Subject: scanning gantry for flat composite panels

We inspect flat carbon and honeycomb panels and need an ultrasonic flatbed scanning gantry. The sound must pass right through the panel, from probes on one face to probes on the other. The cores must not be soaked, and gel is not allowed. We expect to order six machines a year for our plants.

The scan area is 3,500 x 2,500 mm. Panels weigh up to 50 kg and have stiffeners up to 300 mm high. Whatever holds the panel may cover at most 2% of its underside. We scan at 600 mm/s in both directions and set height at 250 mm/s. The probes above and below must be set across and in height independently. They should return to a point within 0.5 mm. The machines run two shifts.

The bay is 6.2 x 4.4 m with 3.8 m of headroom. The floor takes 2,000 kg, machine dry, and has no drain, so the machine must catch and reuse its water. Wet fittings must be tight at 2 bar. Panels go in from one end. Both ends need guarding to ISO 13855, and we want to see in from the sides.

Our own control cabinet stands beside the machine. It has five servo outputs at 70 V, the largest 7 A continuous and 20 A peak, a safety relay and eight probe channels for each face. We supply the probes: sixteen immersion probes with a 16 mm case and a 12.7 mm nose. It must be possible to change one without realigning the rest.

We aim to pay about EUR 130,000 a machine, without cabinet and probes. Your builder is a special-machine firm with general machining, sheet metal, welding, routing and printing in house, and the usual outside foundries, moulders, extruders, gear cutters and finishers.

**Design reasoning**

**Water on both faces, without a bath**

Sound needs water between probe and panel. A tank over the scan area, 0.4 m deep, would hold 3.5 t of water and soak the cores. I use water jets instead, eight above and eight below, each with a probe behind it. Sixteen 5 mm jets at 2.5 m/s take 47 l/min. At that speed an upward jet can rise 320 mm (v²/2g), and the lower tips are never more than 142 mm under the panel.

The water falls into a stainless basin that fills the frame between its legs. It is filled 40 mm deep, up to an overflow. A pump rated 60 l/min at 2 bar draws from a sump and returns the water through a filter.

**A bed that hides almost nothing**

Twenty slats 10 mm wide would cover 8% of a 2,500 mm panel. Twenty 1.5 mm wires cover 1.2%, so the bed is wires, at 112 mm pitch with a 452 mm walkway in the middle.

Each wire spans 4,700 mm and is drawn to 700 N; the strand is rated 1.9 kN. With 500 N spread over the scan length and all wires, each takes 25 N and sags 12.5 x (2,350 - 875) / 700 = 26 mm. The lower tips stop 36 mm under the unloaded wires, so they still clear a stiff panel. A limp one puts 500 x 282 / 2,500 = 56 N on each wire beside the walkway, which sags 59 mm. The wires pull 14 kN on each end bar, which therefore lies flat, with its 200 mm depth along the pull.

**One bridge right round the panel**

The two heads must stay opposite each other. Separate gantries above and below would need a sixth servo output. A C-frame needs only one drive, but an arm loaded at its tip bends sixteen times as far as the same beam resting on both ends and loaded in the middle. The bridge is therefore a closed ring: two 100 x 200 beams above, two below, and posts 2,770 mm apart between them.

At full stroke the lower water box reaches 1,444 mm from the middle, past the posts' inner faces at 1,385. The heads therefore ride 175 mm ahead of the bridge's front face.

Frame and bridge are stock T-slot profile in 6063, in a light section with 2 mm skins. A welded steel frame would need its rail seats machined over 4.3 m, and would be heavier. At six a year, the profile serves both the price and the floor limit. The X rails lie on the side beams, 600 mm above the wires and away from most of the spray.

**Both ends of the bridge from one motor**

The five outputs leave one for X. A 400 W motor and a 15:1 right-angle gearbox drive two cross shafts, each with a module 3, 20-tooth pinion on a rack.

- Speed: 600 mm/s is 191 rpm at the pinion and 2,865 rpm at the 3,000 rpm motor.
- Force: 1.27 N m x 15 x 0.9 / 0.03 m = 570 N rated, and about 1,640 N at 20 A. Parts and stops are reckoned with 1,700 N.
- Stopping: the moving mass, with the motor's inertia reckoned in, is about 560 kg by estimate. At 1,700 N, which friction in the gears helps to reach, the motor stops it in 59 mm, and the 3 N m brake (1,500 N) in 67 mm. There is 150 mm beyond the scan at each end, and the limit switches trip 70 mm before the stops. Switch and braking take 70 + 59 = 129 mm; with only 75, the bridge would have to slow down over the last 54 mm of the scan.
- Crash: the unbraked bridge carries about 100 J. Two 130 J shock absorbers meet it at each end.

A plain 15 mm shaft over 1,235 mm of the way from gearbox to pinion would wind up 0.83 mm at the rack under rated force, more than the whole position allowance. A 40 x 2 stainless tube over that length winds up 0.05 mm. Only the short ends are 15 mm.

**Heads that move on their own**

Each carriage runs on two size 20 rails. A 200 W motor, a 10:1 planetary gearbox and a module 2 pinion give 0.64 x 10 x 0.88 / 0.02 = 280 N at up to 600 mm/s.

Each head is carried by an aluminium column moved by a 16 x 10 ball screw. The upper column, with head, water and hose, weighs about 17 kg, or 167 N. A 100 W motor coupled directly would push only 171 N. A 1:2 toothed belt doubles that to 340 N and still gives 250 mm/s at 1,500 screw rpm. Both height motors have spring brakes.

The upper tips travel from 38 to 458 mm over the wires, to pass the stiffeners.

**A wet head that can be opened**

The water box is milled from white acetal. Twelve a year would never repay a mould. Aluminium plates close it: one carries the nozzles, the other the probes. Each probe sits in its own straightener and is held by a knurled gland, so it comes out from behind while box and nozzles stay put. At 2 bar the back plate carries 0.2 x 300 x 40 = 2,400 N on eight screws.

Shims between head mount and cheeks set one row of jets on the other. Two dowels bring a removed head back to its place.

**Hoses that bend all day**

Three energy chains carry water and cables. The X chain bends its 25 mm hose at R133. The Y chains bend 19 mm hoses at R100 and R102. All are over five hose diameters. The lower chain passes the post plates with only 4 mm to spare.

**Making six a year**

No piece needs a mould or die of its own. Beams and nut bars are sawn stock drilled in jigs; rail beds also get a milled groove. Covers, basin and brackets are laser-cut, and most are folded. Sheets longer than the brake are welded from shorter or flat ones. Basin and covers are stainless, and most of the rest is aluminium. Guides, racks, motors, gearboxes, ball screws, chains, grating and light curtains are bought.

**Keeping people out**

On its brake, the bridge stops in 2 x 67 / 600 = 0.22 s. With 0.04 s for curtain and relay, that makes 2,000 x 0.26 = 520 mm; over 500, ISO 13855 allows 1,600 mm/s, but no less than 500 mm. Light curtains stand 350 mm outside each end of the frame. Clear screens close the sides. Nobody past a curtain is seen, so the relay must be reset by hand, from outside.

**Assembly and service**

Legs, cross members and side rails go up first, then basin, upper beams, screens and X rails. The top beams are lowered onto the saddles, and posts and lower beams hang from them. Drives and carriages follow. Each carriage gets its covers and then its head, and the splash cover and tray come after both. The wires are threaded late and tensioned in turns. The upper hood slides back; the lower one comes off sideways in halves, because a tray lies under it. The hoses beside it are moved away first.

**Check against the brief**

- Scan length 3,500: met. The limit switches trip 80 mm beyond the scan, so the bridge can brake outside it.
- Scan width 2,500: met. Between the limit switches the head centres share 2,426, and the outer jets widen that to 2,678.
- Panel of 50 kg: met when stiff and spread over the bed. Limp or on a few wires, it sags more, and the lower head must be set back.
- Stiffeners of 300: met for panels laid with the stiffeners up. The tips rise to 458, and the loading opening is 375 high.
- Underside covered, 2%: met, 1.2%.
- Speeds 600 and 250 mm/s: met by the motor ratings. Along the bed, the bridge gets up to speed in 0.6² x 560 / (2 x 1,640) = 61 mm and brakes in 59, and has 80 mm for either between scan and limit switch. The moving mass is an estimate; the 80 mm would do for 720 kg. Across it, (2,678 - 2,500) / 2 = 89 mm at 280 N would do for a carriage of 138 kg; it is to be weighed.
- Independent setting above and below: met.
- Sound through the panel: to be tested with the longest jets.
- Cores and gel: no gel and no bath. If tests show water entering open core edges, these must be sealed.
- Return within 0.5 mm: to be tested. The X mesh alone has 0.2 mm of backlash.
- Two shifts: hose and cable life to be tested.
- Bay: met, 5.74 x 3.96 m over light curtains and feet.
- Headroom 3.8 m: met, under 3.37 m to the upper conduit's loop with the column raised.
- Mass 2,000 kg: the first estimate is 1,400 kg, and the pieces add up to about 1,630; to be weighed.
- Water caught and reused: met for what falls into the basin. As the floor has no drain, a loose tray of 800 x 400 x 80 mm goes with each machine and stands under the overflow's outlet, 106 mm over the floor. It holds 25 l. The basin is filled with the pump off, and a hose that gives 15 l/min must be shut within 100 seconds of the first water in the tray. Splash out of the open loading end is to be tested. The pump's margin over hose losses is to be tested.
- Tight at 2 bar: to be tested.
- ISO 13855 distance: met on the calculated stop for reaching through the curtains until the far absorbers are pressed, missed for reaching over them and the end beams. The nearest moving parts are 532 mm away at the loading end and 505 at the far end. The far figure falls to 480 with the absorbers fully pressed, so the far curtain must move out by 20. The stopping time is to be measured, and the cabinet must stop the Y carriages by motor before it cuts their power. Before release, fixed clear panels must carry the guarding on all four sides, at the ends from the tops of the light curtains, up to 2.7 m, a height at which ISO 13857 asks for no distance behind it. Their posts, the cables' way past them into the X chain, their weight, on top of the 1,630 kg, and their price are to be worked out.
- View from the sides: met.
- Cabinet: met for five motors and eight probe channels a face. The largest current isn't shown: about 400 / (0.82 x 70) = 7 A leaves nothing to spare, and the motor's data must confirm the 0.82. The machine also needs 230 V for the pump, and 24 V and 12 V; these feeds are to be agreed.
- Probe change without realigning: met. The inner two of each head need 87 mm to come straight out and have 75, so the cable junction block behind them is unscrewed first. Seats of 16.25 mm and bores of 13 mm take case and nose; the drawn case length of 90 mm is yours to confirm.
- Price: not costed; the parts list must be priced before release. Stock profile, a single X motor and the lack of moulds and dies serve it.

Two weak spots remain. The frame is open above its 1,855 mm beams, and the X chain runs unguarded outside the right side beam; the same panels must shut off both, and on the right pass outside the chain and close it from below. The Y axes have no brake, so a carriage that coasts after a power loss runs into short rubber buffers; the blow is to be worked out from the carriage's mass, then tested.

The model doesn't have the fixed clear panels up to 2.7 m and round the X chain yet, nor the loose tray under the overflow's outlet, and its far light curtain still stands 20 mm too near.

design.py (build123d, millimetres) builds the pieces and their assembly, and ends with product, the parts list, where each made piece names the folder of its shop programs. Part 1 of 6:

FILE: design.py
"""Five-axis ultrasonic flatbed scanner: a closed bridge carries two opposed water boxes over and under a bed of wires.

x runs across the bed (the machine's Y1 and Y2), y along it (the machine's X), z is up. y = 0 is the bridge's front face.
"""
import math
from collections import Counter, defaultdict
from contextlib import contextmanager
from functools import cache

from build123d import *
from build123d.topology import SkipClean


UP, DOWN, LEFT, RIGHT, FRONT, BACK = (0, 0, 1), (0, 0, -1), (-1, 0, 0), (1, 0, 0), (0, -1, 0), (0, 1, 0)
SIDES, ENDS, ORIGIN = (-1, 1), ("upper", "lower"), (0, 0, 0)
ACROSS = Plane(ORIGIN, x_dir=LEFT, z_dir=BACK)
CLEAR = {3: 3.4, 4: 4.5, 5: 5.5, 6: 6.6, 8: 9, 10: 11}  # ISO 273 clearance holes
SPOTFACE = {5: (10, 5.5), 6: (11, 6.5), 8: (15, 8.5)}  # counterbores for ISO 4762 heads
PITCH = {3: 0.5, 4: 0.7, 5: 0.8, 6: 1, 8: 1.25, 10: 1.5, 16: 2}
BLIND = {3: 10, 4: 13, 5: 15, 6: 20}  # depth of blind tapped holes
LEAD_IN = 0.5
BRUSH_BREAK = 0.25  # the cut edges of large sheets
JOURNAL_FIT, SEAT_FIT, SLIP_FIT = 0.01, -0.02, -0.02  # bearings: m5 on the ground shaft, N7 in the housing; hubs slide on
LOOSE_SEAT, SHIM_T = 0.02, 2  # H7, for rings that slide in; a pack of shims as it is first fitted
KEY_W, KEY_L, KEY_DEEP, KEY_PLAY = 5, 28, 3, 0.3  # DIN 6885 for shafts of 12 to 17
THIN_SHEET, THIN_BEND = 1.5, 1.5  # covers
THICK_SHEET, THICK_BEND = 5, 8  # brackets
CLINCH_HOLE = {4: 5.4, 5: 6.4}

# T-slot profile, series 50, slot 10
GRID, CORNER_R, CORE_D, CORE_TAP = 50, 3, 8.5, 35
SLOT_W, SLOT_LIP, SLOT_IN, SLOT_DEEP = 10, 4.5, 20, 12.5
SKIN, SLOT_FLOOR, CORE_BOSS = 2, 3, 21  # the inside of the light section
BEAM_W, BEAM_H = 100, 200
NUT_BAR_W, NUT_BAR_T = 18, 6
NUT_SPAN, PRESSURE_PLATE = 100, (40, 4)
ACCESS = {8: 14, 10: 17}  # holes that let a screw's head through to the far slot

# Frame
FRAME_IN, FAR = 1615, 825
NEAR = -3975  # the loading end, 300 clear of the bridge at its stop
FRAME_OUT, FRAME_MID, FRAME_L = FRAME_IN + BEAM_W, (FAR + NEAR) / 2, FAR - NEAR + 2 * BEAM_W
LEG_X, LEG_YS = FRAME_IN + BEAM_W / 2, (FAR + BEAM_W / 2, FRAME_MID, NEAR - BEAM_W / 2)
FOOT_Z, FOOT_T, FOOT_L, FOOT_W, FOOT_SPREAD = 30, 10, 365, 140, 270
LEG_Z, BEAM_Z = FOOT_Z + FOOT_T, 1655
BEAM_TOP, LEG_H = BEAM_Z + BEAM_H, BEAM_Z - LEG_Z
FOOT_SCREWS, FOOT_TAP = [(-GRID / 2, -GRID / 2), (GRID / 2, GRID / 2)], 25
OUTRIGGER_T, OUTRIGGER_H, OUTRIGGER_FOOT, OUTRIGGER_TOP, OUTRIGGER_SCREWS = 3, 800, 305, 135, (280, 760)
CROSS_Z, JACK_X = 103, 600
BASIN_Z = CROSS_Z + GRID
RIM_Z = BASIN_Z + 2 * GRID
CORNER_SCREWS = [(25, -75), (25, 75), (75, 75)]  # from the side beam's end, and over its middle
GUSSET_LEG, GUSSET_T, GUSSET_NUT, GUSSET_ENDS = 220, 6, 115, (25, 200)
BASIN_T, BASIN_BEND, BASIN_FLOOR, BASIN_EDGE, BASIN_UPSTAND = 1.5, 3, 1312, FRAME_IN - 1, 40
BASIN_PART, BASIN_PARTS, DRAIN_PAN = 1006, 5, 3  # lengths that the brake takes, and which of them has sump and overflow
DRAIN_AT, DRAIN_D, DRAIN_DROP, DRAIN_FLANGE, WATER_LEVEL = (1120, -400), 30, 45, (80, 3), 40  # the overflow
SUMP_L, SUMP_W, SUMP_DEEP, SUMP_Y = 2500, 300, 130, -131  # under all the lanes between the bearers
OUTLET_D, OUTLET_Z, OUTLET_L, DUMP_D, DUMP_Z = 50, 35, 70, 25, 22  # over the sump's floor; 60 l/min draws no air under 135 of water
BEARER, BEARER_WALL, BEARER_L, BEARER_XS = 50, 2, FRAME_L - 20, (-1230, -680, -133, 550, 1230)  # they lie on all three cross members
MESH, MESH_BAR, GRATING_T, GRATING_CELLS, GRATING_ROWS, GRATING_SEAM, GRATING_FAR = 38, 6, 25, (32, 39), 41, -133, 747
GRATING_Z = BASIN_Z + BASIN_T + BEARER
SCREEN_T, SCREEN_GAP, SCREEN_Z = 2, 3, (262, 1845)  # they hang inside the basin's upstand
SCREEN_ENDS, SCREEN_SCREWS = (2, FAR + 45 - FRAME_MID), (150, 825, 1500, 2175)  # from the middle leg
SCREEN_SLOTS, SCREEN_ROWS = (GRID / 2, FAR + GRID / 2 - FRAME_MID), (950, 1450)
STRAP_W, STRAP_T, STRAP_Z = 40, 5, 510
CURTAIN_T, CURTAIN_X, CURTAIN_Z, CURTAIN_Y = 0.5, (12, 1475), (270, 1578), FAR + 75
HEM_T, HEM_W, EYELET_Z, EYELET_HOLE, EYELET_BORE, EYELET_RIM = 1, 44, 1557, 14, 12, 24
HOOK_XS = [90 + 233 * k for k in range(6)] + [1450]
WIRE_Z, WIRE_D, WIRE_FIRST, WIRE_PITCH, WIRES_A_SIDE = 1255, 1.5, 226, 112, 10
WIRE_XS = [s * (WIRE_FIRST + WIRE_PITCH * k) for s in SIDES for k in range(WIRES_A_SIDE)]
WIRE_BAR_W, WIRE_PLATE_L, WIRE_PLATE_T, WIRE_PLATE_H = 200, 230, 10, 150
WIRE_PLATE_YS = (FAR + BEAM_W, NEAR)  # the plates' far ends
WIRE_ENDS = (WIRE_PLATE_YS[0] - WIRE_PLATE_L, WIRE_PLATE_YS[1] - WIRE_PLATE_L + WIRE_BAR_W)
WIRE_SPAN = WIRE_ENDS[0] - WIRE_ENDS[1]
EYE_R, EYE_ROD, EYE_OUT = 12, 6, 19
STOP_BUTTON_Z, STOP_BUTTON_EARS = 1570, 48
LIGHT_BAR, LIGHT_Z, LIGHT_OUT, LIGHT_EARS = (40, 35, 1500), 925, 350, 425  # across each end, over 500 beyond the reach of heads and bridge (ISO 13855)
LIGHT_ARM_T, WING_GAP = 8, 20  # a wing on the brackets shuts the side between each bar and its leg
WING_X, WING_SCREWS = 2 + LIGHT_ARM_T - GRID / 2, [(-y, z) for y in (35, LIGHT_OUT - 35) for z in (-LIGHT_EARS, LIGHT_EARS)]
ANGLE_W, ANGLE_H, ANGLE_T = 140, 50, 4  # chain troughs and connector plate
SOCKET_Z, SOCKET_L, SOCKET_THREAD, SOCKETS = 1100, 180, (20, 1.5), [(x, y) for x in (50, 105) for y in (-55, 0, 55)]
EARTH_STUD, LEG_EARTH_Z, BASIN_EARTH, BRIDGE_EARTH_X = (16, 20), 1200, (1500, -470), 1030
SHELF_Y, SHELF_L, SHELF_W, SHELF_SCREWS = -950, 640, 250, (-280, 0, 280)
PUMP_AT, FILTER_AT, UNIT_FEET = (135, 60), (135, -240), 80

# X axis
BRIDGE_D = 500
X_SCAN, X_OVERRUN = (-3500, 0), 150  # the bridge brakes from full speed in 60 by its motor, and in 67 by its brake; the first fits between scan and limit switch
X_RANGE = (X_SCAN[0] - X_OVERRUN, X_SCAN[1] + X_OVERRUN)  # up to the shock absorbers
X_RAIL_X, X_RAIL_L, X_RAIL_END = FRAME_IN + GRID / 2, 4320, 40  # each rail runs on past its bed, and keeps its blocks while the shock absorbers are pressed
X_RAIL_Y = (sum(X_RANGE) + BRIDGE_D) / 2
RAIL_PITCH = 120  # the long rails carry a fortieth of their rating and take every second screw; the flush plugs in the holes between are not drawn
X_RAIL_HOLES = list(range((RAIL_PITCH - X_RAIL_L) // 2, X_RAIL_L // 2, RAIL_PITCH))
BED_T, X_BED = 20, (-40, 30)
BED_SHOULDER, BED_PLAY = 2, 0.2  # each rail drops into a milled groove; the first of a pair is pushed against one flank, and the second is set by it
GUIDES = {25: dict(rail=(23, 22), screw=6, sink=(11, 9), block=(70, 84, 36), holes=(57, 45), tap=8, deep=12),  # HGW25
          20: dict(rail=(20, 17.5), screw=5, sink=(9.5, 8.5), block=(44, 77.5, 30), holes=(32, 36), tap=5, deep=6)}  # HGH20
X_BLOCK_Z = BEAM_TOP + BED_T + GUIDES[25]["block"][2]
PINION_TEETH, BACKLASH, PRESSURE_ANGLE = 20, 0.2, 20
X_MODULE, X_RACK_W, X_RACK_H, X_RACK_L, X_RACK_Y = 3, 20, 30, 4000, -1620
X_RACK_HOLES = [y for y in X_RAIL_HOLES if abs(X_RAIL_Y + y - X_RACK_Y) < X_RACK_L / 2]
X_RACK_X = X_RAIL_X + X_BED[0] - X_RACK_W / 2
SHAFT_D, SHAFT_Y, SHAFT_Z = 15, 150, 1910
X_PITCH_R = X_MODULE * PINION_TEETH / 2
X_RATIO = 15
BUFFER_D, BUFFER_L, BUFFER_STUDS = 20, 15, {15: 10, 40: 15}
X_STOP_H, X_STOP_FOOT, X_STOP_T, X_STOP_SCREWS, X_STOP_BACK = 110, 100, 15, (40, 80), 90
SHOCK_THREAD, SHOCK_L, SHOCK_STROKE, SHOCK_Z = (25, 1.5), 110, 25, 78
X_DOG_L, X_DOG_W, X_DOG_SCREW = 120, 45, 35  # long enough to keep its switch tripped to the end of the absorber's stroke
DOG_L, DOG_W, DOG_HOLE, SENSOR_L = 60, 20, 12, 60
X_SENSOR_X, X_SENSOR_YS = 35, (25, 170, 195)  # near limit, far limit, home
SWITCH_EARLY = {"X": 70, "Y": 15}  # a limit switch trips this far before its stop: more than the way that braking from full speed takes

# Bridge
TOP_Z, BOTTOM_Z, TOP_HALF, BOTTOM_HALF = 1975, 975, 1680, 1550
BEAM_YS = (BEAM_W / 2, BRIDGE_D - BEAM_W / 2)
SLOT_YS = [y + s * GRID / 2 for y in BEAM_YS for s in SIDES]
END_T = 10
END_SCREWS = [(y, z) for y in SLOT_YS for z in (-75, 75)]
END_WINDOW, END_WINDOW_Z = (280, 80), 40
POST_X, POST_PLATE_T, POST_EAR, POST_EAR_SCREW = 1435, 15, 70, -70
POST_YS, WIDE_POST_Y = BEAM_YS, 300
POST_H = TOP_Z - BOTTOM_Z - 2 * POST_PLATE_T
POST_SCREWS = [(-25, 25), (25, 75), (-25, 225), (25, 225), (-25, 375), (25, 375), (25, 425), (-25, 475)]
POST_WINDOW = (80, 96)  # cable way
POST_EDGE_HOLES = (-25, 25)
SADDLE_T, SADDLE_IN, SADDLE_SCREW_X = 20, 1500, 1540
RISER_W, RISER_L, RISER_H = 76, 100, TOP_Z - SADDLE_T - X_BLOCK_Z
HOUSING_X, HOUSING_L, HOUSING_W, HOUSING_DROP, HOUSING_LIP = 1507, 70, 90, 28, 6
HOUSING_SCREWS = [(x, s * 32) for x in (15, 55) for s in SIDES]
SHAFT_BEARING, END_FLOAT, LID_T, LID_SCREW = (15, 32, 9), 0.2, 3, 22  # 6002, sealed
PINION_HUB, X_HUB_D, Y_HUB_D, KEY_Z = 15, 40, 30, 18
X_PINION_INSET = 1.5  # from the rack's outer face, so that the teeth run clear of the rail's bed
X_GUARD_T, X_GUARD_H, X_GUARD_Z, X_GUARD_X, X_GUARD_SCREW = 2, 68, 10, (22, 115), (35, 20)  # from the housing's lid and the shaft
COUPLING_D, COUPLING_L, COUPLING_XS, COUPLING_SCREW = 44, 50, (110, 1474), (12.5, 14.5, 7)
SHAFT_GAP = 1
TUBE_D, TUBE_WALL, TUBE_XS, STUB_FLANGE, STUB_SPIGOT = 40, 2, (205, 1440), 5, 15  # behind the guards the cross shaft is a torque tube
DRIVE_PLATE_W, DRIVE_PLATE_T, DRIVE_PLATE_SCREW = 125, 12, 54
X_GEARBOX, X_GEARBOX_SCREWS, X_MOTOR_Y = (120, 100, 50), [(s * 45, t * 35) for s in SIDES for t in SIDES], 100
BOX_HALF, BOX_Z, BOX_SCREW = 118, (1853, 1962), (37, 1895)
BOX_ANGLE = (35, 80, 4)
GUARD, GUARD_T, GUARD_LIP, GUARD_Y, GUARD_X, GUARD_SCREWS = 90, 3, 14, 103, (197, 1353), (240, 835, 1335)
PAD_W, PAD_SCREW = 60, 21
COVER_HALF, COVER_Y, COVER_Z, COVER_SPACER, BATTEN, BATTEN_W, BATTEN_WALL = 1348, (-30, 530), 731, (6, 10), 30, 20, 3
COVER_TOP = BOTTOM_Z + BATTEN
COVER_SCREWS, COVER_ROWS, COVER_FRONT_SCREWS = [500 * (k - 2.5) for k in range(6)], SLOT_YS[1:3], (-1335, 0, 1335)
COVER_SLOT_L = 8.5  # the middle front screw locates the cover; the outer two stand in slots, which their heads hide
TIE_MOUNT = (275, 1570)
DRIP_W, DRIP_T, TRIM_W, TRIM_T, TRIM_DROP = 16, 3, 18, 12, 100
TRAY_Z, TRAY_LIP, TRAY_WALL, TRAY_BACK = 505, 35, 135, 510
TRAY_PART = 904  # three lengths that the brake takes
HANGER_X, HANGER_FOOT, HANGER_TOP, HANGER_SCREW, TRAY_SCREW_X, HANGER_BUFFER = 1415, 165, 65, 42, 1290, 35

# Y axes: z counts outward from the beams' face, x from the middle of the carriage
Y_HALF, HEAD_X, COLUMN_X = 1250, 1042, -22
CARRIAGE_X = {"upper": HEAD_X - COLUMN_X, "lower": HEAD_X + COLUMN_X}
Y_RAIL_YS, Y_RAIL_L = (SLOT_YS[0], SLOT_YS[2]), {"upper": 3240, "lower": 2760}
Y_RAIL_HOLES = {end: sorted(s * x for s in SIDES for x in range(RAIL_PITCH // 4, Y_RAIL_L[end] // 2, RAIL_PITCH)) for end in ENDS}
Y_MODULE, Y_RACK_W, Y_RACK_L, Y_RACK_Y, Y_RACK_PITCH_LINE, Y_RACK_BACK, Y_RATIO = 2, 24, 2760, SLOT_YS[1], 13, 9, 10
Y_RACK_HOLES = [x for x in Y_RAIL_HOLES["lower"] if abs(x) % (2 * RAIL_PITCH) > RAIL_PITCH]
Y_PITCH_R = Y_MODULE * PINION_TEETH / 2
Y_PINION_Y = Y_RACK_Y + Y_RACK_PITCH_LINE + Y_PITCH_R
Y_PINION_Z, Y_PINION_W, Y_SHAFT_D = 3, 20, 14
PLATE_Z, PLATE_T, PLATE_HALF, PLATE_Y = BED_T + GUIDES[20]["block"][2], 20, 125, (-115, 490)
DECK = PLATE_Z + PLATE_T
Y_BLOCKS = [(s * 80, y) for s in SIDES for y in Y_RAIL_YS]
Y_STOP, Y_STOP_STEP, Y_STOP_SCREW = (40, 25, 76), (10, 40), 11
Y_STOP_X = Y_HALF + PLATE_HALF + BUFFER_L
BUFFER_Y = {"upper": -Y_STOP[1] / 2, "lower": HANGER_BUFFER}
Y_NOSE_D, Y_FLANGE, Y_FLANGE_SCREW, Y_GEARBOX_H = 50, 80, 33.5, 45
Y_GUARD, Y_GUARD_BORE, Y_GUARD_SCREW = (42, (76, 142), -4), 52, (34, 120)  # half width, y, underside
Y_GUARD_STEPS = ((93, 32), (103, 2))  # y and z of the corners that pass rack and beam
Y_SENSOR_XS, Y_SENSOR_Y = (-100, 75, 100), SLOT_YS[3]
CABLE_WINDOW, CABLE_WINDOW_Y, MAST_SCREWS = (90, 206), 263, (180, 210)
BOARD, BOARD_T, BOARD_LIFT, BOARD_AT, X_BOARD_Y = (100, 56), 1.6, 8, (87, -55), 69
BOARD_HOLES = [(s * 45, t * 23) for s in SIDES for t in SIDES]
TRUNK_PLUG, ENCODER_PLUGS, BRAKE_PLUG = (12, 0), [(-24, 20), (2, 20)], (26, 20)
SWITCH_PLUGS = [(13 * (k - 2.5), -20) for k in range(6)]
HOOD_TOP, HOOD_BACK, HOOD_SKIRT, HOOD_NOTCH, HOOD_SCREWS, HOOD_SCREW_Z = 255, 384, 54, 30, (70, 340), 235
WALL_T, WALL_SCREW_X = 8, 60  # the hood's end wall stays on the carriage, with all that passes through it
HOSE_HOLE, LOOM_SOCKET, TEE_Z, TEE_OUT, TEE_SCREW = (80, -50), {"upper": (-60, 140), "lower": (38, 215)}, 165, 66, 26
SWITCH_LEADS, HOOD_SLOT = (100, 30, 20), 22
CASE_FRONT, CASE = -240, {"upper": (122, -3, 243), "lower": (170, PLATE_Z, HOOD_TOP)}  # half width, from, to
CASE_RETURN, CASE_SCREWS, CASE_SLOT = 97, [(s * 108, z) for s in SIDES for z in (87, 220)], (-36, 66, -212)
ROOF_HALF, ROOF_Y, ROOF_LIP, ROOF_UPSTAND, ROOF_WINDOW, ROOF_SCREWS = 174, (-243, -12), 12, 24, (80, 70), [(s * 105, -70) for s in SIDES]
CUP_HALF, CUP_DEEP, CUP_Y, CUP_T, CUP_SCREWS = 143, 215, (-236, -44), 3, [(s * 159, y) for s in SIDES for y in (-215, -155)]

# Z axes, in the same coordinates
Z_RANGE = {"upper": (-380, 40), "lower": (-5, 100)}  # toward the wires, and away
TIP_Z = {"upper": -502, "lower": -439}
COLUMN_Y, COLUMN_W, COLUMN_T = -175, 50, 30
COLUMN_BACK = COLUMN_Y + COLUMN_T / 2
Z_PLATE_Y, Z_PLATE_TOP = COLUMN_BACK + GUIDES[20]["block"][2], HOOD_TOP - 3
Z_PLATE_SCREWS = (-80, 52, 80)
Z_BLOCK_ZS, Z_BLOCK_SINK = (95, 195), 4.5  # M5 x 16 then enters the block by 5.5 of its 6
Z_RAIL = {"upper": (10, 650, range(30, 650, 60)), "lower": (-50, 270, range(-40, 270, 60))}
Z_SENSOR_X, Z_SENSOR_ZS, Z_DOG_Y, Z_DOG_R = -31, (90, 112, 185), 7, 6.5  # home, both limits
BALL_D, BALL_LEAD, BALL_Y, JOURNAL_D = 16, 10, -80, 12
BALL_NUT, BALL_NUT_SCREW = (28, 42, 48, 10), 19 * math.sqrt(0.5)  # DIN 69051 nut 16 x 10: body, length, flange, its thickness; holes on 38
COLLAR_D, COLLAR_H, COLLAR_Z = 28, 12, HOOD_TOP + 4
NUT_Z = {end: COLLAR_Z + COLLAR_H + clear - Z_RANGE[end][0] for end, clear in zip(ENDS, (12, 0))}  # only the upper screw has a collar, which its nut never reaches
ARM_T, COLUMN_TAIL = 20, 85
Z_DRIVE_TOP, Z_DRIVE_T, Z_DRIVE_W, Z_DRIVE_BACK, Z_MOTOR_STEP, BELT_SPAN = 225, 22, 80, 35, (40, 10), 80
Z_BEARING, Z_CAP_T, Z_CAP_SCREW, Z_CAP_NIP = (12, 28, 8), 4, 28, 0.1  # 7001; the pair stands proud, so that the cap clamps it
Z_MOTOR_BORE = 40  # the motor floats in it and in its screw holes, to tension the belt
CHEEK_T, CHEEK_FOOT_SCREWS, CHEEK_FRONT_SCREWS, CHEEK_TOP_SCREWS = 10, (-95, -45), (110, 180), (-102, -55)
CHEEK_XS = [COLUMN_X + s * (Z_DRIVE_W + CHEEK_T) / 2 for s in SIDES]
PULLEYS = {"screw": (37.4, 40), "motor": (18.3, 20)}  # HTD 3M, diameter and teeth: the long screw turns at 1500 rpm, under its whirling speed
PULLEY_H, PULLEY_HUB, PULLEY_SET, BELT_Z, BELT_W, BELT_T = 22, 26, 18, 2.5, 9, 1.3
PULLEY_Z, Z_DRIVE_Z = Z_DRIVE_TOP + Z_CAP_T + 1, Z_DRIVE_TOP - Z_DRIVE_T
Z_MOTOR_Z, CHEEK_BACK = Z_DRIVE_Z + Z_MOTOR_STEP[1], -32
STOP_BAR, STOP_BAR_SCREW, SPARE_BAR_Z = (-30, 62, 12, 13), 15, -180.5
Z_STOP, Z_STOP_X, Z_STOP_SCREWS, Z_STOP_LOW = (24, 78, 80), 30, (12, 32), {"upper": 10, "lower": 189.5}  # the block with the column's two buffers
MOTORS = {"X": dict(flange=86, body=80, length=190, pilot=73, holes=69.6, screw=5, shaft=14, reach=32),  # NEMA 34
          "Y": dict(flange=57, body=56, length=110, pilot=38.1, holes=47.1, screw=4, shaft=8, reach=24),  # NEMA 23
          "Z": dict(flange=57, body=56, length=95, pilot=38.1, holes=47.1, screw=4, shaft=8, reach=38)}  # NEMA 23
MOTOR_FLANGE_T, ENCODER_L, BRAKE_L, INPUT_SET = 8, 18, 27, 12

# Water boxes: z counts from the nozzle tips
JETS, JET_PITCH, JET_D = 8, 36, 5
JET_XS = [JET_PITCH * (k - (JETS - 1) / 2) for k in range(JETS)]
NOZZLE_L, NOZZLE_TIP, NOZZLE_ROOT, NOZZLE_FLANGE, NOZZLE_THREAD, NOZZLE_NECK = 43, 12, 18, (30, 7), (16, 8), (14, 2.6)
NOZZLE_MOUTH, NOZZLE_CONE, NOZZLE_SEAL = 10.5, 22, 17.25
WATER_L, WATER_W, WATER_H, WATER_LIP, WATER_RECESS = 344, 84, 110, 9, 3
NOZZLE_PLATE_T, BACK_PLATE_T, GASKET_T, GASKET_GAP = 8, 15, 1, 0.8
WATER_Z = NOZZLE_L + NOZZLE_PLATE_T + GASKET_GAP
BACK_PLATE_Z = WATER_Z + WATER_H + GASKET_GAP
BACK_PLATE_TOP = BACK_PLATE_Z + BACK_PLATE_T
WATER_SCREWS = [(x, s * 30) for x in (-160, -60, 60, 160) for s in SIDES]
PLENUM, WELL_D, WELL_DEEP = (300, 40, 45, 10), 28, 25
FUNNEL_D, FUNNEL_LAND, FUNNEL_POINT, THROAT_D = 25, 2, 118, 12
STRAIGHTENER_D, STRAIGHTENER_FLOOR, STRAIGHTENER_HOLES, SOUND_D = 27.7, 5, (10, 2.5, 11), 13
STRAIGHTENER_Z = WATER_Z + WATER_H - PLENUM[2] - WELL_DEEP
SLEEVE_D, STRAIGHTENER_L = 19, BACK_PLATE_Z - STRAIGHTENER_Z - 0.2
PROBE_D, PROBE_SEAT, PROBE_NOSE, PROBE_SOCKET = 16, 16.25, (12.7, 6), (9, 10)
PLUG_D, PLUG_H, PLUG_REACH, PLUG_BARREL, PLUG_PITCH = 12, 14, 13, 10.5, 0.5
GLAND_THREAD, GLAND_TAP, GLAND_L, GLAND_HEAD, GLAND_LIP, GLAND_SEAL = 22, 8, 10.4, (28, 11), (11, 2), (19, 13)  # the O-ring drops clear through the thread
PORT_D, PORT_PITCH, PORT_DROP, ELBOW_REACH, ELBOW_D = 20.955, 1.814, 20, 25, 32  # G1/2
PORT_Z, RISER_X = WATER_Z + WATER_H - PORT_DROP, WATER_L / 2 + ELBOW_REACH
BLEED_X = 146
MOUNT_TOP, MOUNT_T, MOUNT_W, MOUNT_WAIST, MOUNT_CHEEK_T = 315, 20, 135, 100, 8
MOUNT_LOW_SCREWS, MOUNT_TOP_SCREWS = (-36, 0, 36), (-50, 50)
MOUNT_D = WATER_W - 2 * SHIM_T  # shims at its four corners shift and turn each row of jets onto the other
COLUMN_SCREWS, COLUMN_DOWELS, DOWEL = [(s * 7, t * 8) for s in SIDES for t in SIDES], [(s * 19, 4) for s in SIDES], (5, 16, 10)  # pin: diameter, length, depth in the column
LOOM_AT, LOOM_SLOT, JUNCTION, JUNCTION_SCREWS = (32, 23), 14, (80, MOUNT_D, 24), [(s * 32, -22) for s in SIDES]
BELLOWS, BELLOWS_FOLD, BELLOWS_FOLDS, BELLOWS_FRAME, BELLOWS_SCREWS = (136, 104), 13, 9, 4, (61, 80)
CUFF_PLAY = 1  # the cuff lies close round the column, and shuts the loom slot of the mount flange
PIPE_D, PIPE_WALL, FITTING_D, SOCKET_DEEP, SOCKET_FLOOR, UNION_L, BAND_Z = 32, 2.4, 40, 22, 17, 46, 745
MANIFOLD_LIFT = 39
MANIFOLD_Z = NUT_Z["upper"] + COLUMN_TAIL + MANIFOLD_LIFT - TIP_Z["upper"]
PIPE_Z = PORT_Z + ELBOW_REACH + UNION_L - SOCKET_DEEP

# Energy chains
CHAIN_W, CHAIN_SIDE, CHAIN_BAR, CHAIN_LINK, CHAIN_END = 104, 8, 4, 50, 60
X_CHAIN_H, Y_CHAIN_H, Y_CHAIN_R = 45, 35, 100
CHAIN_H = {"X": X_CHAIN_H, "upper": Y_CHAIN_H, "lower": Y_CHAIN_H}
CHAIN_SCREW = (CHAIN_W - CHAIN_SIDE) / 2
CHAIN_OUT, X_CHAIN_Y, X_CHAIN_RUNS, X_TROUGH_Z, X_TROUGH_Y, X_TROUGH_SCREWS = 80, -1750, 2025, 1660, (-3745, -1680), (-3705, -3030, -2430, -1830)
BRACKET_Z, BRACKET_TOP, BRACKET_L, BRACKET_LEDGE, BRACKET_SCREWS = 1925, 2060, 220, 55, [(y, z) for y in (120, 190) for z in (1995, 2040)]
X_CHAIN_X, Y_CHAIN_Y = FRAME_OUT + CHAIN_OUT, BRIDGE_D - BEAM_W - CHAIN_OUT
Y_CHAIN_RUNS, Y_CHAIN_X, Y_CHAIN_DRAG = 1500, 110, -120  # the fixed end lies beside the central box, where a driver reaches its screws from below
Y_TROUGH_L, Y_TROUGH_H, Y_TROUGH_T, Y_TROUGH_HOLE, Y_TROUGH_SCREWS = 2980, 80, 3, 67, (-1400, -700, 100, 700, 1400)
Y_TROUGH_SLOT = {"upper": TOP_Z + 75, "lower": BOTTOM_Z - 175}
Y_CHAIN_FLOOR = {end: Y_TROUGH_SLOT[end] - Y_TROUGH_HOLE + Y_TROUGH_T for end in ENDS}
Y_CHAIN_TOP = {"upper": TOP_Z + BEAM_H + PLATE_Z, "lower": Y_CHAIN_FLOOR["lower"] + 2 * Y_CHAIN_R + Y_CHAIN_H}
MAST_Y = 247.5
SPLITTER_AT, SPLITTER_IN, SPLITTER_TAILS, UNIT_EARS = (1590, BEAM_W, TOP_Z + 125), (60, -15, 40), ((-55, -20, 44), (-55, 20, 15)), 50
TERMINALS_AT, TERMINALS, TERMINAL_EARS = (1290, BRIDGE_D, TOP_Z + BEAM_H / 2), (400, 200, 120), 212
TERMINAL_BLOCK, TERMINAL_WALL, TERMINAL_FOOT = (340, 50, 65), 3, 5
TERMINAL_WAYS = dict(trunks=[(-12, 45), (12, 45)], earth=[(GRID / 2, 45)],  # through the ends: up, and out from the beam
                     upper=[(-20 * k, 35) for k in range(3)], lower=[(78, 55 - 15 * k) for k in range(3)], X=[(-100, 35), (-120, 35)])  # through the floor: along, and out
MAIN_HOSE, TRUNK, LOOM, LEAD, ENCODER_LEAD, SWITCH_LEAD, EARTH_LEAD, COAX = 25, 14, 12, 8, 5, 4, 4, 3
BRANCH_HOSE, TAIL_D, TAIL_BORE = 19, 13, 10  # braided polyurethane hose 13 x 19 for energy chains, and its tails
CHAIN_LOOM = 10  # eight fine-stranded miniature coaxial cores in a polyurethane jacket, for energy chains

ALU, PROFILE, SHEET_ALU, INOX, STEEL, ACETAL = "aluminium 6061-T6", "aluminium 6063-T6", "aluminium 5052-H32", "stainless steel 304", "mild steel S235", "acetal (POM)"
RAIL_STEEL, HARD_INOX = "bearing steel 100Cr6", "stainless steel 420"
SILVER, BLACK, BLACK_ANODISED, BRIGHT, ZINC_PLATED = "aluminium", "black paint", "black anodised", "stainless steel", "zinc steel"
PIECES = {}


def made(title, material, finish, **more):
    """Lists a piece that the shop makes."""
    return listed(title, dict(folder=title.lower().replace(" ", "_"), material=material, finish=finish, **more))


def bought(title, name, material=None, finish=None, **more):
    """Lists a standard part or a bought unit."""
    return listed(title, {key: value for key, value in dict(bought=name, material=material, finish=finish, **more).items() if value})


def listed(title, entry):
    def mark(make):
        PIECES[title] = entry
        make = cache(make)
        make.title = title
        return make
    return mark


def step(point, way, length):
    return tuple(p + w * length for p, w in zip(point, way))


def thread(d, starts, way, length, male=False, pitch=None):
    return [{"male": male, "d": d, "pitch": pitch or PITCH[d], "from": p, "to": step(p, way, length)} for p in starts]


def about(half, middle=0):
    return middle - half, middle + half


def square(half, z=0):
    return [(s * half, t * half, z) for s in SIDES for t in SIDES]


# ---------------------------------------------------------------- features, added to the part that is being built

def slab(x, y, z, mode=Mode.ADD):
    with Locations(tuple(sum(span) / 2 for span in (x, y, z))):
        Box(*(abs(b - a) for a, b in (x, y, z)), mode=mode)


def rods(d, starts, way, length, mode=Mode.ADD):
    with Locations(*[Plane(p, z_dir=way) for p in starts]):
        Cylinder(d / 2, length, align=(Align.CENTER, Align.CENTER, Align.MIN), mode=mode)


def holes(d, mouths, way, depth):
    rods(d, mouths, way, depth, Mode.SUBTRACT)


def cones(wide, narrow, mouths, way):
    with Locations(*[Plane(p, z_dir=way) for p in mouths]):
        Cone(wide / 2, narrow / 2, (wide - narrow) / 2, align=(Align.CENTER, Align.CENTER, Align.MIN), mode=Mode.SUBTRACT)


def seats(d, mouths, way, depth):
    """Bores with a lead-in."""
    holes(d, mouths, way, depth)
    cones(d + 2 * LEAD_IN, d, mouths, way)


def counterbores(screw, mouths, way, depth):
    holes(CLEAR[screw], mouths, way, depth)
    holes(SPOTFACE[screw][0], mouths, way, SPOTFACE[screw][1])


def countersinks(screw, mouths, way, depth):
    holes(CLEAR[screw], mouths, way, depth)
    cones(2.24 * screw, CLEAR[screw], mouths, way)


def window(size, corner, plane, depth):
    with BuildSketch(plane) as outline:
        RectangleRounded(*size, corner)
    extrude(outline.sketch, depth, dir=plane.z_dir, mode=Mode.SUBTRACT)


def prism(points, plane, span, mode=Mode.ADD, corner=0):
    with BuildSketch(plane.offset(span[0])) as outline:
        Polygon(*points, align=None)
        if corner:
            fillet(outline.vertices(), corner)
    extrude(outline.sketch, span[1] - span[0], dir=plane.z_dir, mode=mode)


def turned(points, mode=Mode.ADD):
    """A body of revolution about z, from (diameter, z) points."""
    with BuildSketch(Plane.XZ) as half:
        Polygon(*[(d / 2, z) for d, z in points], align=None)
    revolve(half.sketch, Axis.Z, mode=mode)


def hexagon(flats, z, height, mode=Mode.ADD):
    with BuildSketch(Plane.XY.offset(z)) as outline:
        RegularPolygon(flats / 2, 6, major_radius=False)
    extrude(outline.sketch, height, mode=mode)


def ring(radius, rod, centre, way):
    with Locations(Plane(centre, z_dir=way)):
        Torus(radius, rod / 2)


def folded(line, t, bend, plane, span):
    """Sheet of thickness t, folded along its middle line with the inner radius bend."""
    ways = [(Vector(b) - Vector(a)).normalized() for a, b in zip(line, line[1:])]
    faces, radii = {s: [] for s in SIDES}, []
    for point, before, after in zip(line, [ways[0], *ways], [*ways, ways[-1]]):
        mitre, turn = (before + after) / (1 + before.dot(after)), before.cross(after).Z
        for s in SIDES:
            faces[s].append(Vector(point) + Vector(-mitre.Y, mitre.X) * (s * t / 2))
            if abs(turn) > 1e-6:
                radii.append((faces[s][-1], bend if s * turn > 0 else bend + t))
    with BuildSketch(plane.offset(span[0])) as section:
        Polygon(*faces[-1], *faces[1][::-1], align=None)
        for corner, radius in radii:
            fillet(section.vertices().sort_by_distance(corner)[0], radius)
    extrude(section.sketch, span[1] - span[0], dir=plane.z_dir)


def brushed(t):
    """The last feature of a sheet of thickness t that is too large for the tumbler: its outline is broken on both faces, by hand with a flap brush."""
    def finish(blank):
        def make():
            with BuildPart() as sheet:
                add(blank())
                broad = sheet.faces().filter_by(lambda face: 2 * face.area > t * face.outer_wire().length)
                borders = Counter(edge for face in broad for edge in face.outer_wire().edges())
                chamfer([edge for edge, faces in borders.items() if faces == 1], BRUSH_BREAK)
            return sheet.part
        make.blank = blank
        return make
    return finish


def angle(wide, high, t, plane, span):
    flange = math.copysign(t, high)
    prism([(0, 0), (wide, 0), (wide, flange), (t, flange), (t, high), (0, high)], plane, span)


def cores(w, h):
    return sorted({(s * (w - GRID) / 2, t * (h - GRID) / 2) for s in SIDES for t in SIDES})


@cache
def profile_section(w, h):
    """T-slot section: a skin, a slot every 50 and a core in each corner."""
    slots = [Rot(0, 0, turn) * Pos(GRID * (k + 0.5) - along / 2, -deep / 2)
             for turn, along, deep in ((0, w, h), (90, h, w), (180, w, h), (270, h, w)) for k in range(along // GRID)]
    inward = (Align.CENTER, Align.MIN)
    with BuildSketch() as section:
        RectangleRounded(w, h, CORNER_R)
        Rectangle(w - 2 * SKIN, h - 2 * SKIN, mode=Mode.SUBTRACT)
        with Locations(*slots):
            Rectangle(SLOT_IN + 2 * SKIN, SLOT_DEEP + SLOT_FLOOR, align=inward)
        with Locations(*cores(w, h)):
            Circle(CORE_BOSS / 2)
            Circle(CORE_D / 2, mode=Mode.SUBTRACT)
        with Locations(*slots):
            Rectangle(SLOT_W, SLOT_LIP, align=inward, mode=Mode.SUBTRACT)
            with Locations((0, SLOT_LIP)):
                Rectangle(SLOT_IN, SLOT_DEEP - SLOT_LIP, align=inward, mode=Mode.SUBTRACT)
    return section.sketch


def profile(w, h, plane, length, tapped=(), deep=CORE_TAP):
    """A length of profile about its middle; tapped: the ends whose cores take M10."""
    extrude(plane.offset(-length / 2) * profile_section(w, h), length, dir=plane.z_dir)
    for end in tapped:
        holes(10, [plane.from_local_coords((u, v, end * length / 2)) for u, v in cores(w, h)], plane.z_dir * -end, deep)


def bolt_ways(screw, places, out=1):
    """Across a profile at (y, z), from its outer face: the screw's head bears on a pressure plate in the inner slot."""
    mouths, way = [(out * BEAM_W / 2, y, z) for y, z in places], (-out, 0, 0)
    holes(CLEAR[screw], mouths, way, BEAM_W)
    holes(ACCESS[screw], mouths, way, BEAM_W - SLOT_DEEP)


# ---------------------------------------------------------------- standard parts

def sized(make, d, length):
    make.d, make.length = d, length
    return make


def shank(d, length, top=0):
    edge = min(0.12 * d, 0.6)
    return [(0, -length), (d - 2 * edge, -length), (d, edge - length), (d, top)]


@cache
def cap(d, length, finish=BRIGHT):
    head, key = {3: (5.5, 2.5), 4: (7, 3), 5: (8.5, 4), 6: (10, 5), 8: (13, 6), 10: (16, 8)}[d]

    @bought(f"{'Cap' if finish == BRIGHT else 'Steel cap'} screw M{d}x{length}", f"ISO4762 M{d}x{length}", finish=finish)
    def make_cap_screw():
        with BuildPart() as screw:
            turned([*shank(d, length), (head, 0), (head, 0.9 * d), (head - 0.2 * d, d), (0, d)])
            hexagon(key, 0.45 * d, d, Mode.SUBTRACT)
        return screw.part
    return sized(make_cap_screw, d, length)


@cache
def button(d, length, finish=BRIGHT):
    head, high, key = {4: (7.6, 2.2, 2.5), 5: (9.5, 2.75, 3), 8: (14, 4.4, 5)}[d]

    @bought(f"{'Button' if finish == BRIGHT else 'Black button'} screw M{d}x{length}", f"ISO7380 M{d}x{length}", finish=finish)
    def make_button_screw():
        with BuildPart() as screw:
            with BuildSketch(Plane.XZ):
                with BuildLine():
                    Polyline((0.4 * d, high), (0, high), *[(x / 2, z) for x, z in shank(d, length)], (head / 2, 0), (head / 2, 0.15 * high))
                    RadiusArc((head / 2, 0.15 * high), (0.4 * d, high), -0.6 * head)
                make_face()
            revolve(axis=Axis.Z)
            hexagon(key, 0.3 * high, high, Mode.SUBTRACT)
        return screw.part
    return sized(make_button_screw, d, length)


@cache
def flat(d, length):
    @bought(f"Countersunk screw M{d}x{length}", f"ISO10642 M{d}x{length}", finish=BRIGHT)
    def make_countersunk_screw():
        with BuildPart() as screw:
            turned([*shank(d, length, -0.62 * d), (2.24 * d, 0), (0, 0)])
            hexagon(0.6 * d, -0.44 * d, d, Mode.SUBTRACT)
        return screw.part
    return sized(make_countersunk_screw, d, length)


@cache
def grub(d, length):
    @bought(f"Set screw M{d}x{length}", f"ISO4026 M{d}x{length}", finish=BRIGHT)
    def make_set_screw():
        with BuildPart() as screw:
            turned([*shank(d, length), (0, 0)])
            hexagon(d / 2, -0.39 * length, length, Mode.SUBTRACT)
        return screw.part
    return sized(make_set_screw, d, length)


@cache
def thin_nut(size):
    d, flats, high = {"M8x1": (8, 13, 4), "M16": (16, 24, 8)}[size]

    @bought(f"Thin nut {size}", f"ISO4035 {size}", finish=BRIGHT)
    def make_thin_nut():
        with BuildPart() as nut:
            hexagon(flats, 0, high)
            holes(d, [ORIGIN], UP, high)
        return nut.part
    return make_thin_nut


@cache
def locking_nut(d):
    @bought(f"Locking nut M{d}", f"ISO7040 M{d}", finish=BRIGHT)
    def make_locking_nut():
        flats, body, high = {6: (10, 5.2, 7), 8: (13, 6.8, 9.2)}[d]
        with BuildPart() as nut:
            hexagon(flats, 0, body)
            turned([(0, body), (0.94 * flats, body), (0.8 * flats, high), (0, high)])
            holes(d, [ORIGIN], UP, high)
        return nut.part
    return make_locking_nut


@cache
def clinch(d):
    """Of the hard grade that clinches into stainless sheet."""
    @bought(f"Clinch nut M{d}", f"CLINCH M{d}", finish=BRIGHT)
    def make_clinch_nut():
        body = {4: 7.9, 5: 8.7}[d]
        with BuildPart() as nut:
            turned([(d, -0.9), (CLINCH_HOLE[d], -0.9), (CLINCH_HOLE[d], 0), (body, 0), (body, 2), (d, 2)])
        return nut.part
    return make_clinch_nut


@cache
def slot_nut(d, span=0):
    """z = 0 is the profile's face; the nut lies along x under the lips."""
    mouths = [(x, 0, -1) for x in sorted({-span / 2, span / 2})]

    @bought(f"{'Double slot' if span else 'Slot'} nut M{d}", f"{'double ' * bool(span)}T-slot nut M{d} for slot 10", INOX, BRIGHT, threads=thread(d, mouths, DOWN, 10.5))
    def make_slot_nut():
        with BuildPart() as nut:
            slab(about(11 + span / 2), about(SLOT_IN / 2 - 0.3), (-11.5, -SLOT_LIP))
            slab(about(11 + span / 2), about(SLOT_W / 2 - 0.1), (-SLOT_LIP, -1))
            holes(d, mouths, DOWN, 10.5)
        return nut.part
    return make_slot_nut


@cache
def pressure_plate(d):
    """z = 0 is the profile's face; the plate lies along x behind the lips, and spreads a screw head's force over them."""
    long, t = PRESSURE_PLATE

    @bought(f"Pressure plate M{d}", f"pressure plate for an M{d} butt joint in slot 10, {long} x {t}", INOX, BRIGHT)
    def make_pressure_plate():
        with BuildPart() as plate:
            slab(about(long / 2), about(SLOT_IN / 2 - 0.3), (-SLOT_LIP - t, -SLOT_LIP))
            holes(CLEAR[d], [(0, 0, -SLOT_LIP)], DOWN, t)
        return plate.part
    return make_pressure_plate


@cache
def shims(bore, outside):
    @bought(f"Shim pack {bore}x{outside}", f"pack of shim rings DIN 988 {bore} x {outside}, {SHIM_T} thick in steps of 0.1", INOX, BRIGHT)
    def make_shim_pack():
        return plain_ring(bore + 0.05, outside, SHIM_T)
    return make_shim_pack


@bought("Dowel pin", f"ISO2338 {DOWEL[0]}x{DOWEL[1]}", finish=BRIGHT)
def make_dowel_pin():
    d, long, _ = DOWEL
    with BuildPart() as pin:
        rods(d, [ORIGIN], UP, long)
        chamfer(pin.edges().filter_by(GeomType.CIRCLE), LEAD_IN)
    return pin.part

@cache
def o_ring(bore, cord):
    @bought(f"O-ring {bore}x{cord}", f"ORING {bore}x{cord}", "rubber EPDM", "black rubber")
    def make_o_ring():
        with BuildPart() as seal:
            Torus((bore + cord) / 2, cord / 2)
        return seal.part
    return make_o_ring


@cache
def buffer(length):
    stud = BUFFER_STUDS[length]

    @bought(f"Buffer {BUFFER_D}x{length}", f"rubber buffer {BUFFER_D} x {length} with stud M6 x {stud}", "rubber NR", "black rubber", threads=thread(6, [ORIGIN], DOWN, stud, True))
    def make_buffer():
        with BuildPart() as pad:
            turned([*shank(6, stud), (BUFFER_D, 0), (BUFFER_D, length - 2), (BUFFER_D - 4, length), (0, length)])
        return pad.part
    return make_buffer


def plain_ring(inside, outside, wide):
    with BuildPart() as sleeve:
        rods(outside, [ORIGIN], UP, wide)
        holes(inside, [ORIGIN], UP, wide)
    return sleeve.part


WASHER_T = 0.8


@bought("Washer M4", "ISO7089 M4", finish=BRIGHT)
def make_washer():
    return plain_ring(4.3, 9, WASHER_T)


def key_slot(floor, z, high, mode=Mode.SUBTRACT):
    """A parallel key's outline along z, from x = floor outward."""
    with BuildSketch(Plane((floor, 0, z), x_dir=UP, z_dir=RIGHT)) as outline:
        SlotOverall(KEY_L, KEY_W)
    extrude(outline.sketch, high, mode=mode)


@bought("Key", f"parallel key DIN 6885 A {KEY_W} x {KEY_W} x {KEY_L}", "stainless steel 316", BRIGHT)
def make_key():
    with BuildPart() as key:
        key_slot(0, 0, KEY_W, Mode.ADD)
    return key.part


@bought("Shaft bearing inner", "BEARING 6002")
def make_shaft_bearing_inner():
    return plain_ring(SHAFT_BEARING[0], 20.4, SHAFT_BEARING[2])


@bought("Shaft bearing outer", "BEARING 6002")
def make_shaft_bearing_outer():
    return plain_ring(21, *SHAFT_BEARING[1:])


SCREW_BEARING = "sealed stainless angular contact ball bearing 7001, 12 x 28 x 8"


@bought("Screw bearing inner", SCREW_BEARING, HARD_INOX, "steel", grams=7)
def make_screw_bearing_inner():
    return plain_ring(Z_BEARING[0], 17.1, Z_BEARING[2])


@bought("Screw bearing outer", SCREW_BEARING, HARD_INOX, "steel", grams=16)
def make_screw_bearing_outer():
    return plain_ring(17.7, *Z_BEARING[1:])


@bought("Switch", "inductive proximity switch M8 x 1, range 3, 10 to 30 V PNP, IP67", INOX, BRIGHT, grams=20, threads=thread(8, [(0, 0, 2)], UP, SENSOR_L - 2, True, 1))
def make_switch():
    with BuildPart() as switch:
        turned([(0, 0), (6.5, 0), (6.5, 2), (8, 2), (8, SENSOR_L), (0, SENSOR_L)])
    return switch.part


# ---------------------------------------------------------------- frame

@made("Side beam", PROFILE, SILVER)
def make_side_beam():
    with BuildPart() as beam:
        profile(BEAM_H, BEAM_W, Plane.ZX, FRAME_L)
        bolt_ways(10, [(s * (FRAME_L / 2 - y), z) for s in SIDES for y, z in CORNER_SCREWS])
    return beam.part


@made("End beam", PROFILE, SILVER)
def make_end_beam():
    with BuildPart() as beam:
        profile(BEAM_W, BEAM_H, Plane.YZ, 2 * FRAME_IN, SIDES)
    return beam.part


def leg_length(side):
    middle = LEG_Z + LEG_H / 2
    with BuildPart() as leg:
        profile(BEAM_W, BEAM_W, Plane.XY, LEG_H, [-1], FOOT_TAP)
        bolt_ways(10, [(GRID / 2, z - middle) for z in about(GRID / 2, CROSS_Z)], side)
        bolt_ways(8, [(-GRID / 2, RIM_Z - GRID / 2 - middle)], side)
    return leg.part


@made("Left leg", PROFILE, SILVER)
def make_left_leg():
    return leg_length(-1)


@made("Right leg", PROFILE, SILVER)
def make_right_leg():
    return leg_length(1)


@made("Cross member", PROFILE, SILVER)
def make_cross_member():
    with BuildPart() as member:
        profile(GRID, 2 * GRID, Plane.YZ, 2 * FRAME_IN, SIDES)
    return member.part


@made("Side rail", PROFILE, SILVER)
def make_side_rail():
    with BuildPart() as rail:
        profile(2 * GRID, GRID, Plane.ZX, FRAME_L)
    return rail.part


def end_cap(w, h):
    with BuildPart() as cover:
        with BuildSketch():
            RectangleRounded(w, h, CORNER_R)
        extrude(amount=4)
        rods(CORE_D + 0.08, [(x, y, 0) for x, y in cores(w, h)], DOWN, 10)
    return cover.part


@bought("Beam cap", "profile end cap 100 x 200", "PA6", "black plastic")
def make_beam_cap():
    return end_cap(BEAM_W, BEAM_H)


@bought("Rail cap", "profile end cap 50 x 100", "PA6", "black plastic")
def make_rail_cap():
    return end_cap(GRID, 2 * GRID)


@made("Foot plate", STEEL, BLACK)
def make_foot_plate():
    with BuildPart() as plate:
        with BuildSketch():
            with Locations(((FOOT_L - BEAM_W) / 2, 0)):
                RectangleRounded(FOOT_L, FOOT_W, 5)
        extrude(amount=FOOT_T)
        countersinks(10, [(x, y, 0) for x, y in FOOT_SCREWS], UP, FOOT_T)
        holes(16, [(0, 0, 0), (FOOT_SPREAD, 0, 0)], UP, FOOT_T)
    return plate.part


@made("Outrigger", STEEL, BLACK)
@brushed(OUTRIGGER_T)
def make_outrigger():
    with BuildPart() as plate:
        prism([(0, 0), (OUTRIGGER_FOOT, 0), (OUTRIGGER_TOP, OUTRIGGER_H), (0, OUTRIGGER_H)], Plane.XY, about(OUTRIGGER_T / 2), corner=2)
        holes(CLEAR[8], [(GRID / 2, z, -OUTRIGGER_T / 2) for z in OUTRIGGER_SCREWS], UP, OUTRIGGER_T)
    return plate.part


@bought("Levelling foot", "levelling foot 80 with M16 stud", INOX, BRIGHT, threads=thread(16, [(0, 0, 16)], UP, 44, True))
def make_levelling_foot():
    with BuildPart() as foot:
        turned([(0, 0), (80, 0), (80, 5), (30, 14), (16, 16), (16, 60), (0, 60)])
    return foot.part


@bought("Jack foot", "adjustable foot, 45 to 65 high, 10 kN, with stud M8", INOX, BRIGHT, grams=180, threads=thread(8, [ORIGIN], DOWN, 11, True))
def make_jack_foot():
    """z = 0 lies on the cross member's underside."""
    high = CROSS_Z - GRID
    with BuildPart() as foot:
        turned([*shank(8, 11), (30, 0), (30, 22), (16, 22), (16, high - 12), (60, high - 4), (60, high), (0, high)])
    return foot.part


@made("Gusset", ALU, BLACK_ANODISED)
def make_gusset():
    """The origin is the inner corner of beam and leg."""
    with BuildPart() as plate:
        prism([(1, GRID), (1, -1), (-GRID, -1), (-GRID, -GUSSET_LEG), (0, -GUSSET_LEG), (GUSSET_LEG, 0), (GUSSET_LEG, GRID)], Plane.XY, about(GUSSET_T / 2), corner=2)
        holes(CLEAR[8], [(*p, -GUSSET_T / 2) for u in about(NUT_SPAN / 2, GUSSET_NUT) for p in ((u, GRID / 2), (-GRID / 2, -u))], UP, GUSSET_T)
        holes(CLEAR[8], [(u, GRID / 2, -GUSSET_T / 2) for u in GUSSET_ENDS], UP, GUSSET_T)  # the wires' pull runs along the beam's slot
    return plate.part


BASIN_RISE = RIM_Z - BASIN_Z


def basin_length(drain):
    rim, edge = BASIN_RISE + BASIN_T / 2, BASIN_EDGE - BASIN_T / 2
    half = [(BASIN_FLOOR, BASIN_T / 2), (BASIN_FLOOR + BASIN_RISE, rim), (edge, rim), (edge, BASIN_RISE + BASIN_UPSTAND)]
    with BuildPart() as pan:
        folded([(-x, z) for x, z in half[::-1]] + half, BASIN_T, BASIN_BEND, Plane.XZ, about(BASIN_PART / 2))
        if drain:
            window((SUMP_L - 10, SUMP_W - 10), 10, Plane((0, SUMP_Y, 0)), BASIN_T)
            holes(DRAIN_D + 4.5, [(*DRAIN_AT, 0)], UP, BASIN_T)
            holes(CLEAR[8], [(*BASIN_EARTH, BASIN_RISE)], UP, BASIN_T)
    return pan.part


@made("Basin pan", INOX, BRIGHT)
@brushed(BASIN_T)
def make_basin_pan():  # the lengths travel apart, and are welded on site
    return basin_length(False)


@made("Basin drain pan", INOX, BRIGHT)
@brushed(BASIN_T)
def make_basin_drain_pan():
    return basin_length(True)


@made("Basin end", INOX, BRIGHT)
@brushed(BASIN_T)
def make_basin_end():
    foot, high, ear = BASIN_FLOOR + 2 * BASIN_T, BASIN_RISE + BASIN_T, BASIN_RISE + BASIN_UPSTAND
    half = [(foot, 0), (foot + BASIN_RISE - BASIN_T, BASIN_RISE - BASIN_T), (BASIN_EDGE, BASIN_RISE - BASIN_T), (BASIN_EDGE, ear), (foot + BASIN_RISE, ear), (foot, high)]
    with BuildPart() as wall:
        prism(half + [(-x, y) for x, y in half[::-1]], Plane.XY, about(BASIN_T / 2), corner=1)
    return wall.part


@made("Sump", INOX, BRIGHT)
@brushed(BASIN_T)
def make_sump():
    """z = 0 is its underside."""
    x, t = (SUMP_L - BASIN_T) / 2, BASIN_T
    with BuildPart() as trough:
        folded([(-x, SUMP_DEEP), (-x, t / 2), (x, t / 2), (x, SUMP_DEEP)], t, BASIN_BEND, Plane.XZ, about(SUMP_W / 2))
        holes(OUTLET_D, [(SUMP_L / 2, 0, OUTLET_Z)], LEFT, t)
        holes(DUMP_D, [(-SUMP_L / 2, 0, DUMP_Z)], RIGHT, t)
    return trough.part


@made("Sump side", INOX, BRIGHT)
@brushed(BASIN_T)
def make_sump_side():
    with BuildPart() as wall:
        slab(about(SUMP_L / 2), (0, SUMP_DEEP), about(BASIN_T / 2))
    return wall.part


@bought("Sump outlet", "stainless weld reducer, 2 inch to 32 hose tail", INOX, BRIGHT)
def make_sump_outlet():
    with BuildPart() as outlet:
        turned([(OUTLET_D, 0), (OUTLET_D + 6, 0), (OUTLET_D + 6, 5), (32, 40), (32, OUTLET_L), (28, OUTLET_L), (28, 40)])
    return outlet.part


@bought("Dump valve", "stainless ball valve 1 inch, with weld end and hose tail", INOX, BRIGHT, grams=600)
def make_dump_valve():
    with BuildPart() as valve:
        turned([(0, 0), (DUMP_D + 7, 0), (DUMP_D + 7, 25), (44, 25), (44, 75), (DUMP_D + 4, 75), (DUMP_D + 4, 110), (0, 110)])
        rods(12, [(0, 0, 50)], RIGHT, 42)
        slab((40, 44), about(60, 50), about(9, 50))
        holes(DUMP_D, [ORIGIN], UP, 35)
        holes(DUMP_D, [(0, 0, 110)], DOWN, 45)
    return valve.part


def pipe_corner(d, bore, first, second):
    """A square corner of pipe: one leg along -x, one along +z."""
    with Locations(Rot(0, 45, 45)):
        Sphere(d / 2 + 1)
    rods(d, [ORIGIN], LEFT, first)
    rods(d, [ORIGIN], UP, second)
    holes(bore, [(bore / 2, 0, 0)], LEFT, first + bore / 2)
    holes(bore - 1, [ORIGIN], UP, second)


@bought("Drain elbow", "stainless tank overflow 1 inch: standpipe, weld flange, elbow and hose tail", INOX, BRIGHT)
def make_drain_elbow():
    with BuildPart() as elbow:
        rods(DRAIN_FLANGE[0], [(0, 0, DRAIN_DROP)], DOWN, DRAIN_FLANGE[1])
        pipe_corner(DRAIN_D + 4, DRAIN_D, 70, DRAIN_DROP + BASIN_T + WATER_LEVEL)
    return elbow.part


@made("Bearer", INOX, BRIGHT)
def make_bearer():
    with BuildPart() as tube:
        slab(about(BEARER / 2), about(BEARER_L / 2), about(BEARER / 2))
        slab(about(BEARER / 2 - BEARER_WALL), about(BEARER_L / 2), about(BEARER / 2 - BEARER_WALL), Mode.SUBTRACT)
    return tube.part


@bought("Bearer plug", "ribbed insert for square tube 50 x 2", "LDPE", "black plastic")
def make_bearer_plug():
    ribs = BEARER / 2 - BEARER_WALL + 0.04
    with BuildPart() as plug:
        slab(about(BEARER / 2), about(BEARER / 2), (0, 4))
        slab(about(ribs), about(ribs), (-14, 0))
        slab(about(ribs - 3), about(ribs - 3), (-14, 0), Mode.SUBTRACT)
    return plug.part


def grating(cells):
    with BuildSketch() as row:
        Rectangle(cells * MESH + MESH_BAR, MESH)
        with GridLocations(MESH, 0, cells, 1):
            Rectangle(MESH - MESH_BAR, MESH - MESH_BAR, mode=Mode.SUBTRACT)
    with SkipClean(), BuildPart() as panel:
        extrude([place * row.face() for place in GridLocations(0, MESH, 1, GRATING_ROWS).locations], GRATING_T, clean=False)
    return panel.part


@bought("Narrow grating", "moulded glass-fibre grating, mesh 38, 25 deep, 1222 x 1558", "PBT-GF30", "#e6bf00 plastic", grams=22960)
def make_narrow_grating():
    return grating(GRATING_CELLS[0])


@bought("Wide grating", "moulded glass-fibre grating, mesh 38, 25 deep, 1488 x 1558", "PBT-GF30", "#e6bf00 plastic", grams=27880)
def make_wide_grating():
    return grating(GRATING_CELLS[1])


SCREEN_TOP_SCREWS = [(x, BEAM_TOP - GRID / 2) for x in SCREEN_SCREWS]
SCREEN_LEG_SCREWS = [(x, z) for x in SCREEN_SLOTS for z in (STRAP_Z, *SCREEN_ROWS)]


def screen(plate_edge):
    """x counts from the middle leg and y from the floor; the notches pass the end beam and the wire bar's plate."""
    (first, last), (low, high), play = SCREEN_ENDS, SCREEN_Z, 5
    with BuildPart() as sheet:
        slab((first, last), (low, high), about(SCREEN_T / 2))
        slab((FAR - FRAME_MID - play, last), (BEAM_Z - play, high), about(SCREEN_T), Mode.SUBTRACT)
        slab((abs(plate_edge - FRAME_MID) - play, last), about(WIRE_PLATE_H / 2 + play, WIRE_Z), about(SCREEN_T), Mode.SUBTRACT)
        holes(CLEAR[8] + 1, [(x, z, -SCREEN_T / 2) for x, z in SCREEN_TOP_SCREWS + SCREEN_LEG_SCREWS], UP, SCREEN_T)
    return sheet.part


@made("Side screen", "PC", "clear")
def make_side_screen():
    return screen(WIRE_ENDS[0])


@made("Near screen", "PC", "clear")
def make_near_screen():
    return screen(WIRE_PLATE_YS[1])


@made("Screen strap", ALU, SILVER)
def make_screen_strap():
    """Ties leg to leg, and keeps the screen's foot out of the bridge's way."""
    with BuildPart() as strap:
        slab(SCREEN_ENDS, about(STRAP_W / 2), about(STRAP_T / 2))
        holes(CLEAR[8], [(x, 0, -STRAP_T / 2) for x in SCREEN_SLOTS], UP, STRAP_T)
    return strap.part


@bought("Screen spacer", f"spacer washer 8.4 x 24 x {SCREEN_GAP}", "PA6", "white plastic")
def make_screen_spacer():
    return plain_ring(8.4, 24, SCREEN_GAP)


def cloth(drop, t, hole=EYELET_HOLE - 0.5):
    """The origin is the top of the inner edge. Woven cloth is cut under size, and stretches over the eyelets."""
    with BuildPart() as sheet:
        slab((0, CURTAIN_X[1] - CURTAIN_X[0]), (-drop, 0), about(t / 2))
        holes(hole, [(x - CURTAIN_X[0], EYELET_Z - CURTAIN_Z[1], -t / 2) for x in HOOK_XS], UP, t)
    return sheet.part


@made("Blue curtain", "fabric", "#0b56e0 plastic")
def make_blue_curtain():
    return cloth(CURTAIN_Z[1] - CURTAIN_Z[0], CURTAIN_T)


@made("Clear curtain", "PET", "clear", flexible=True)
def make_clear_curtain():
    return cloth(CURTAIN_Z[1] - CURTAIN_Z[0], CURTAIN_T, EYELET_HOLE)


@made("Top webbing", "fabric", "black fabric")
def make_top_webbing():
    return cloth(HEM_W, HEM_T)
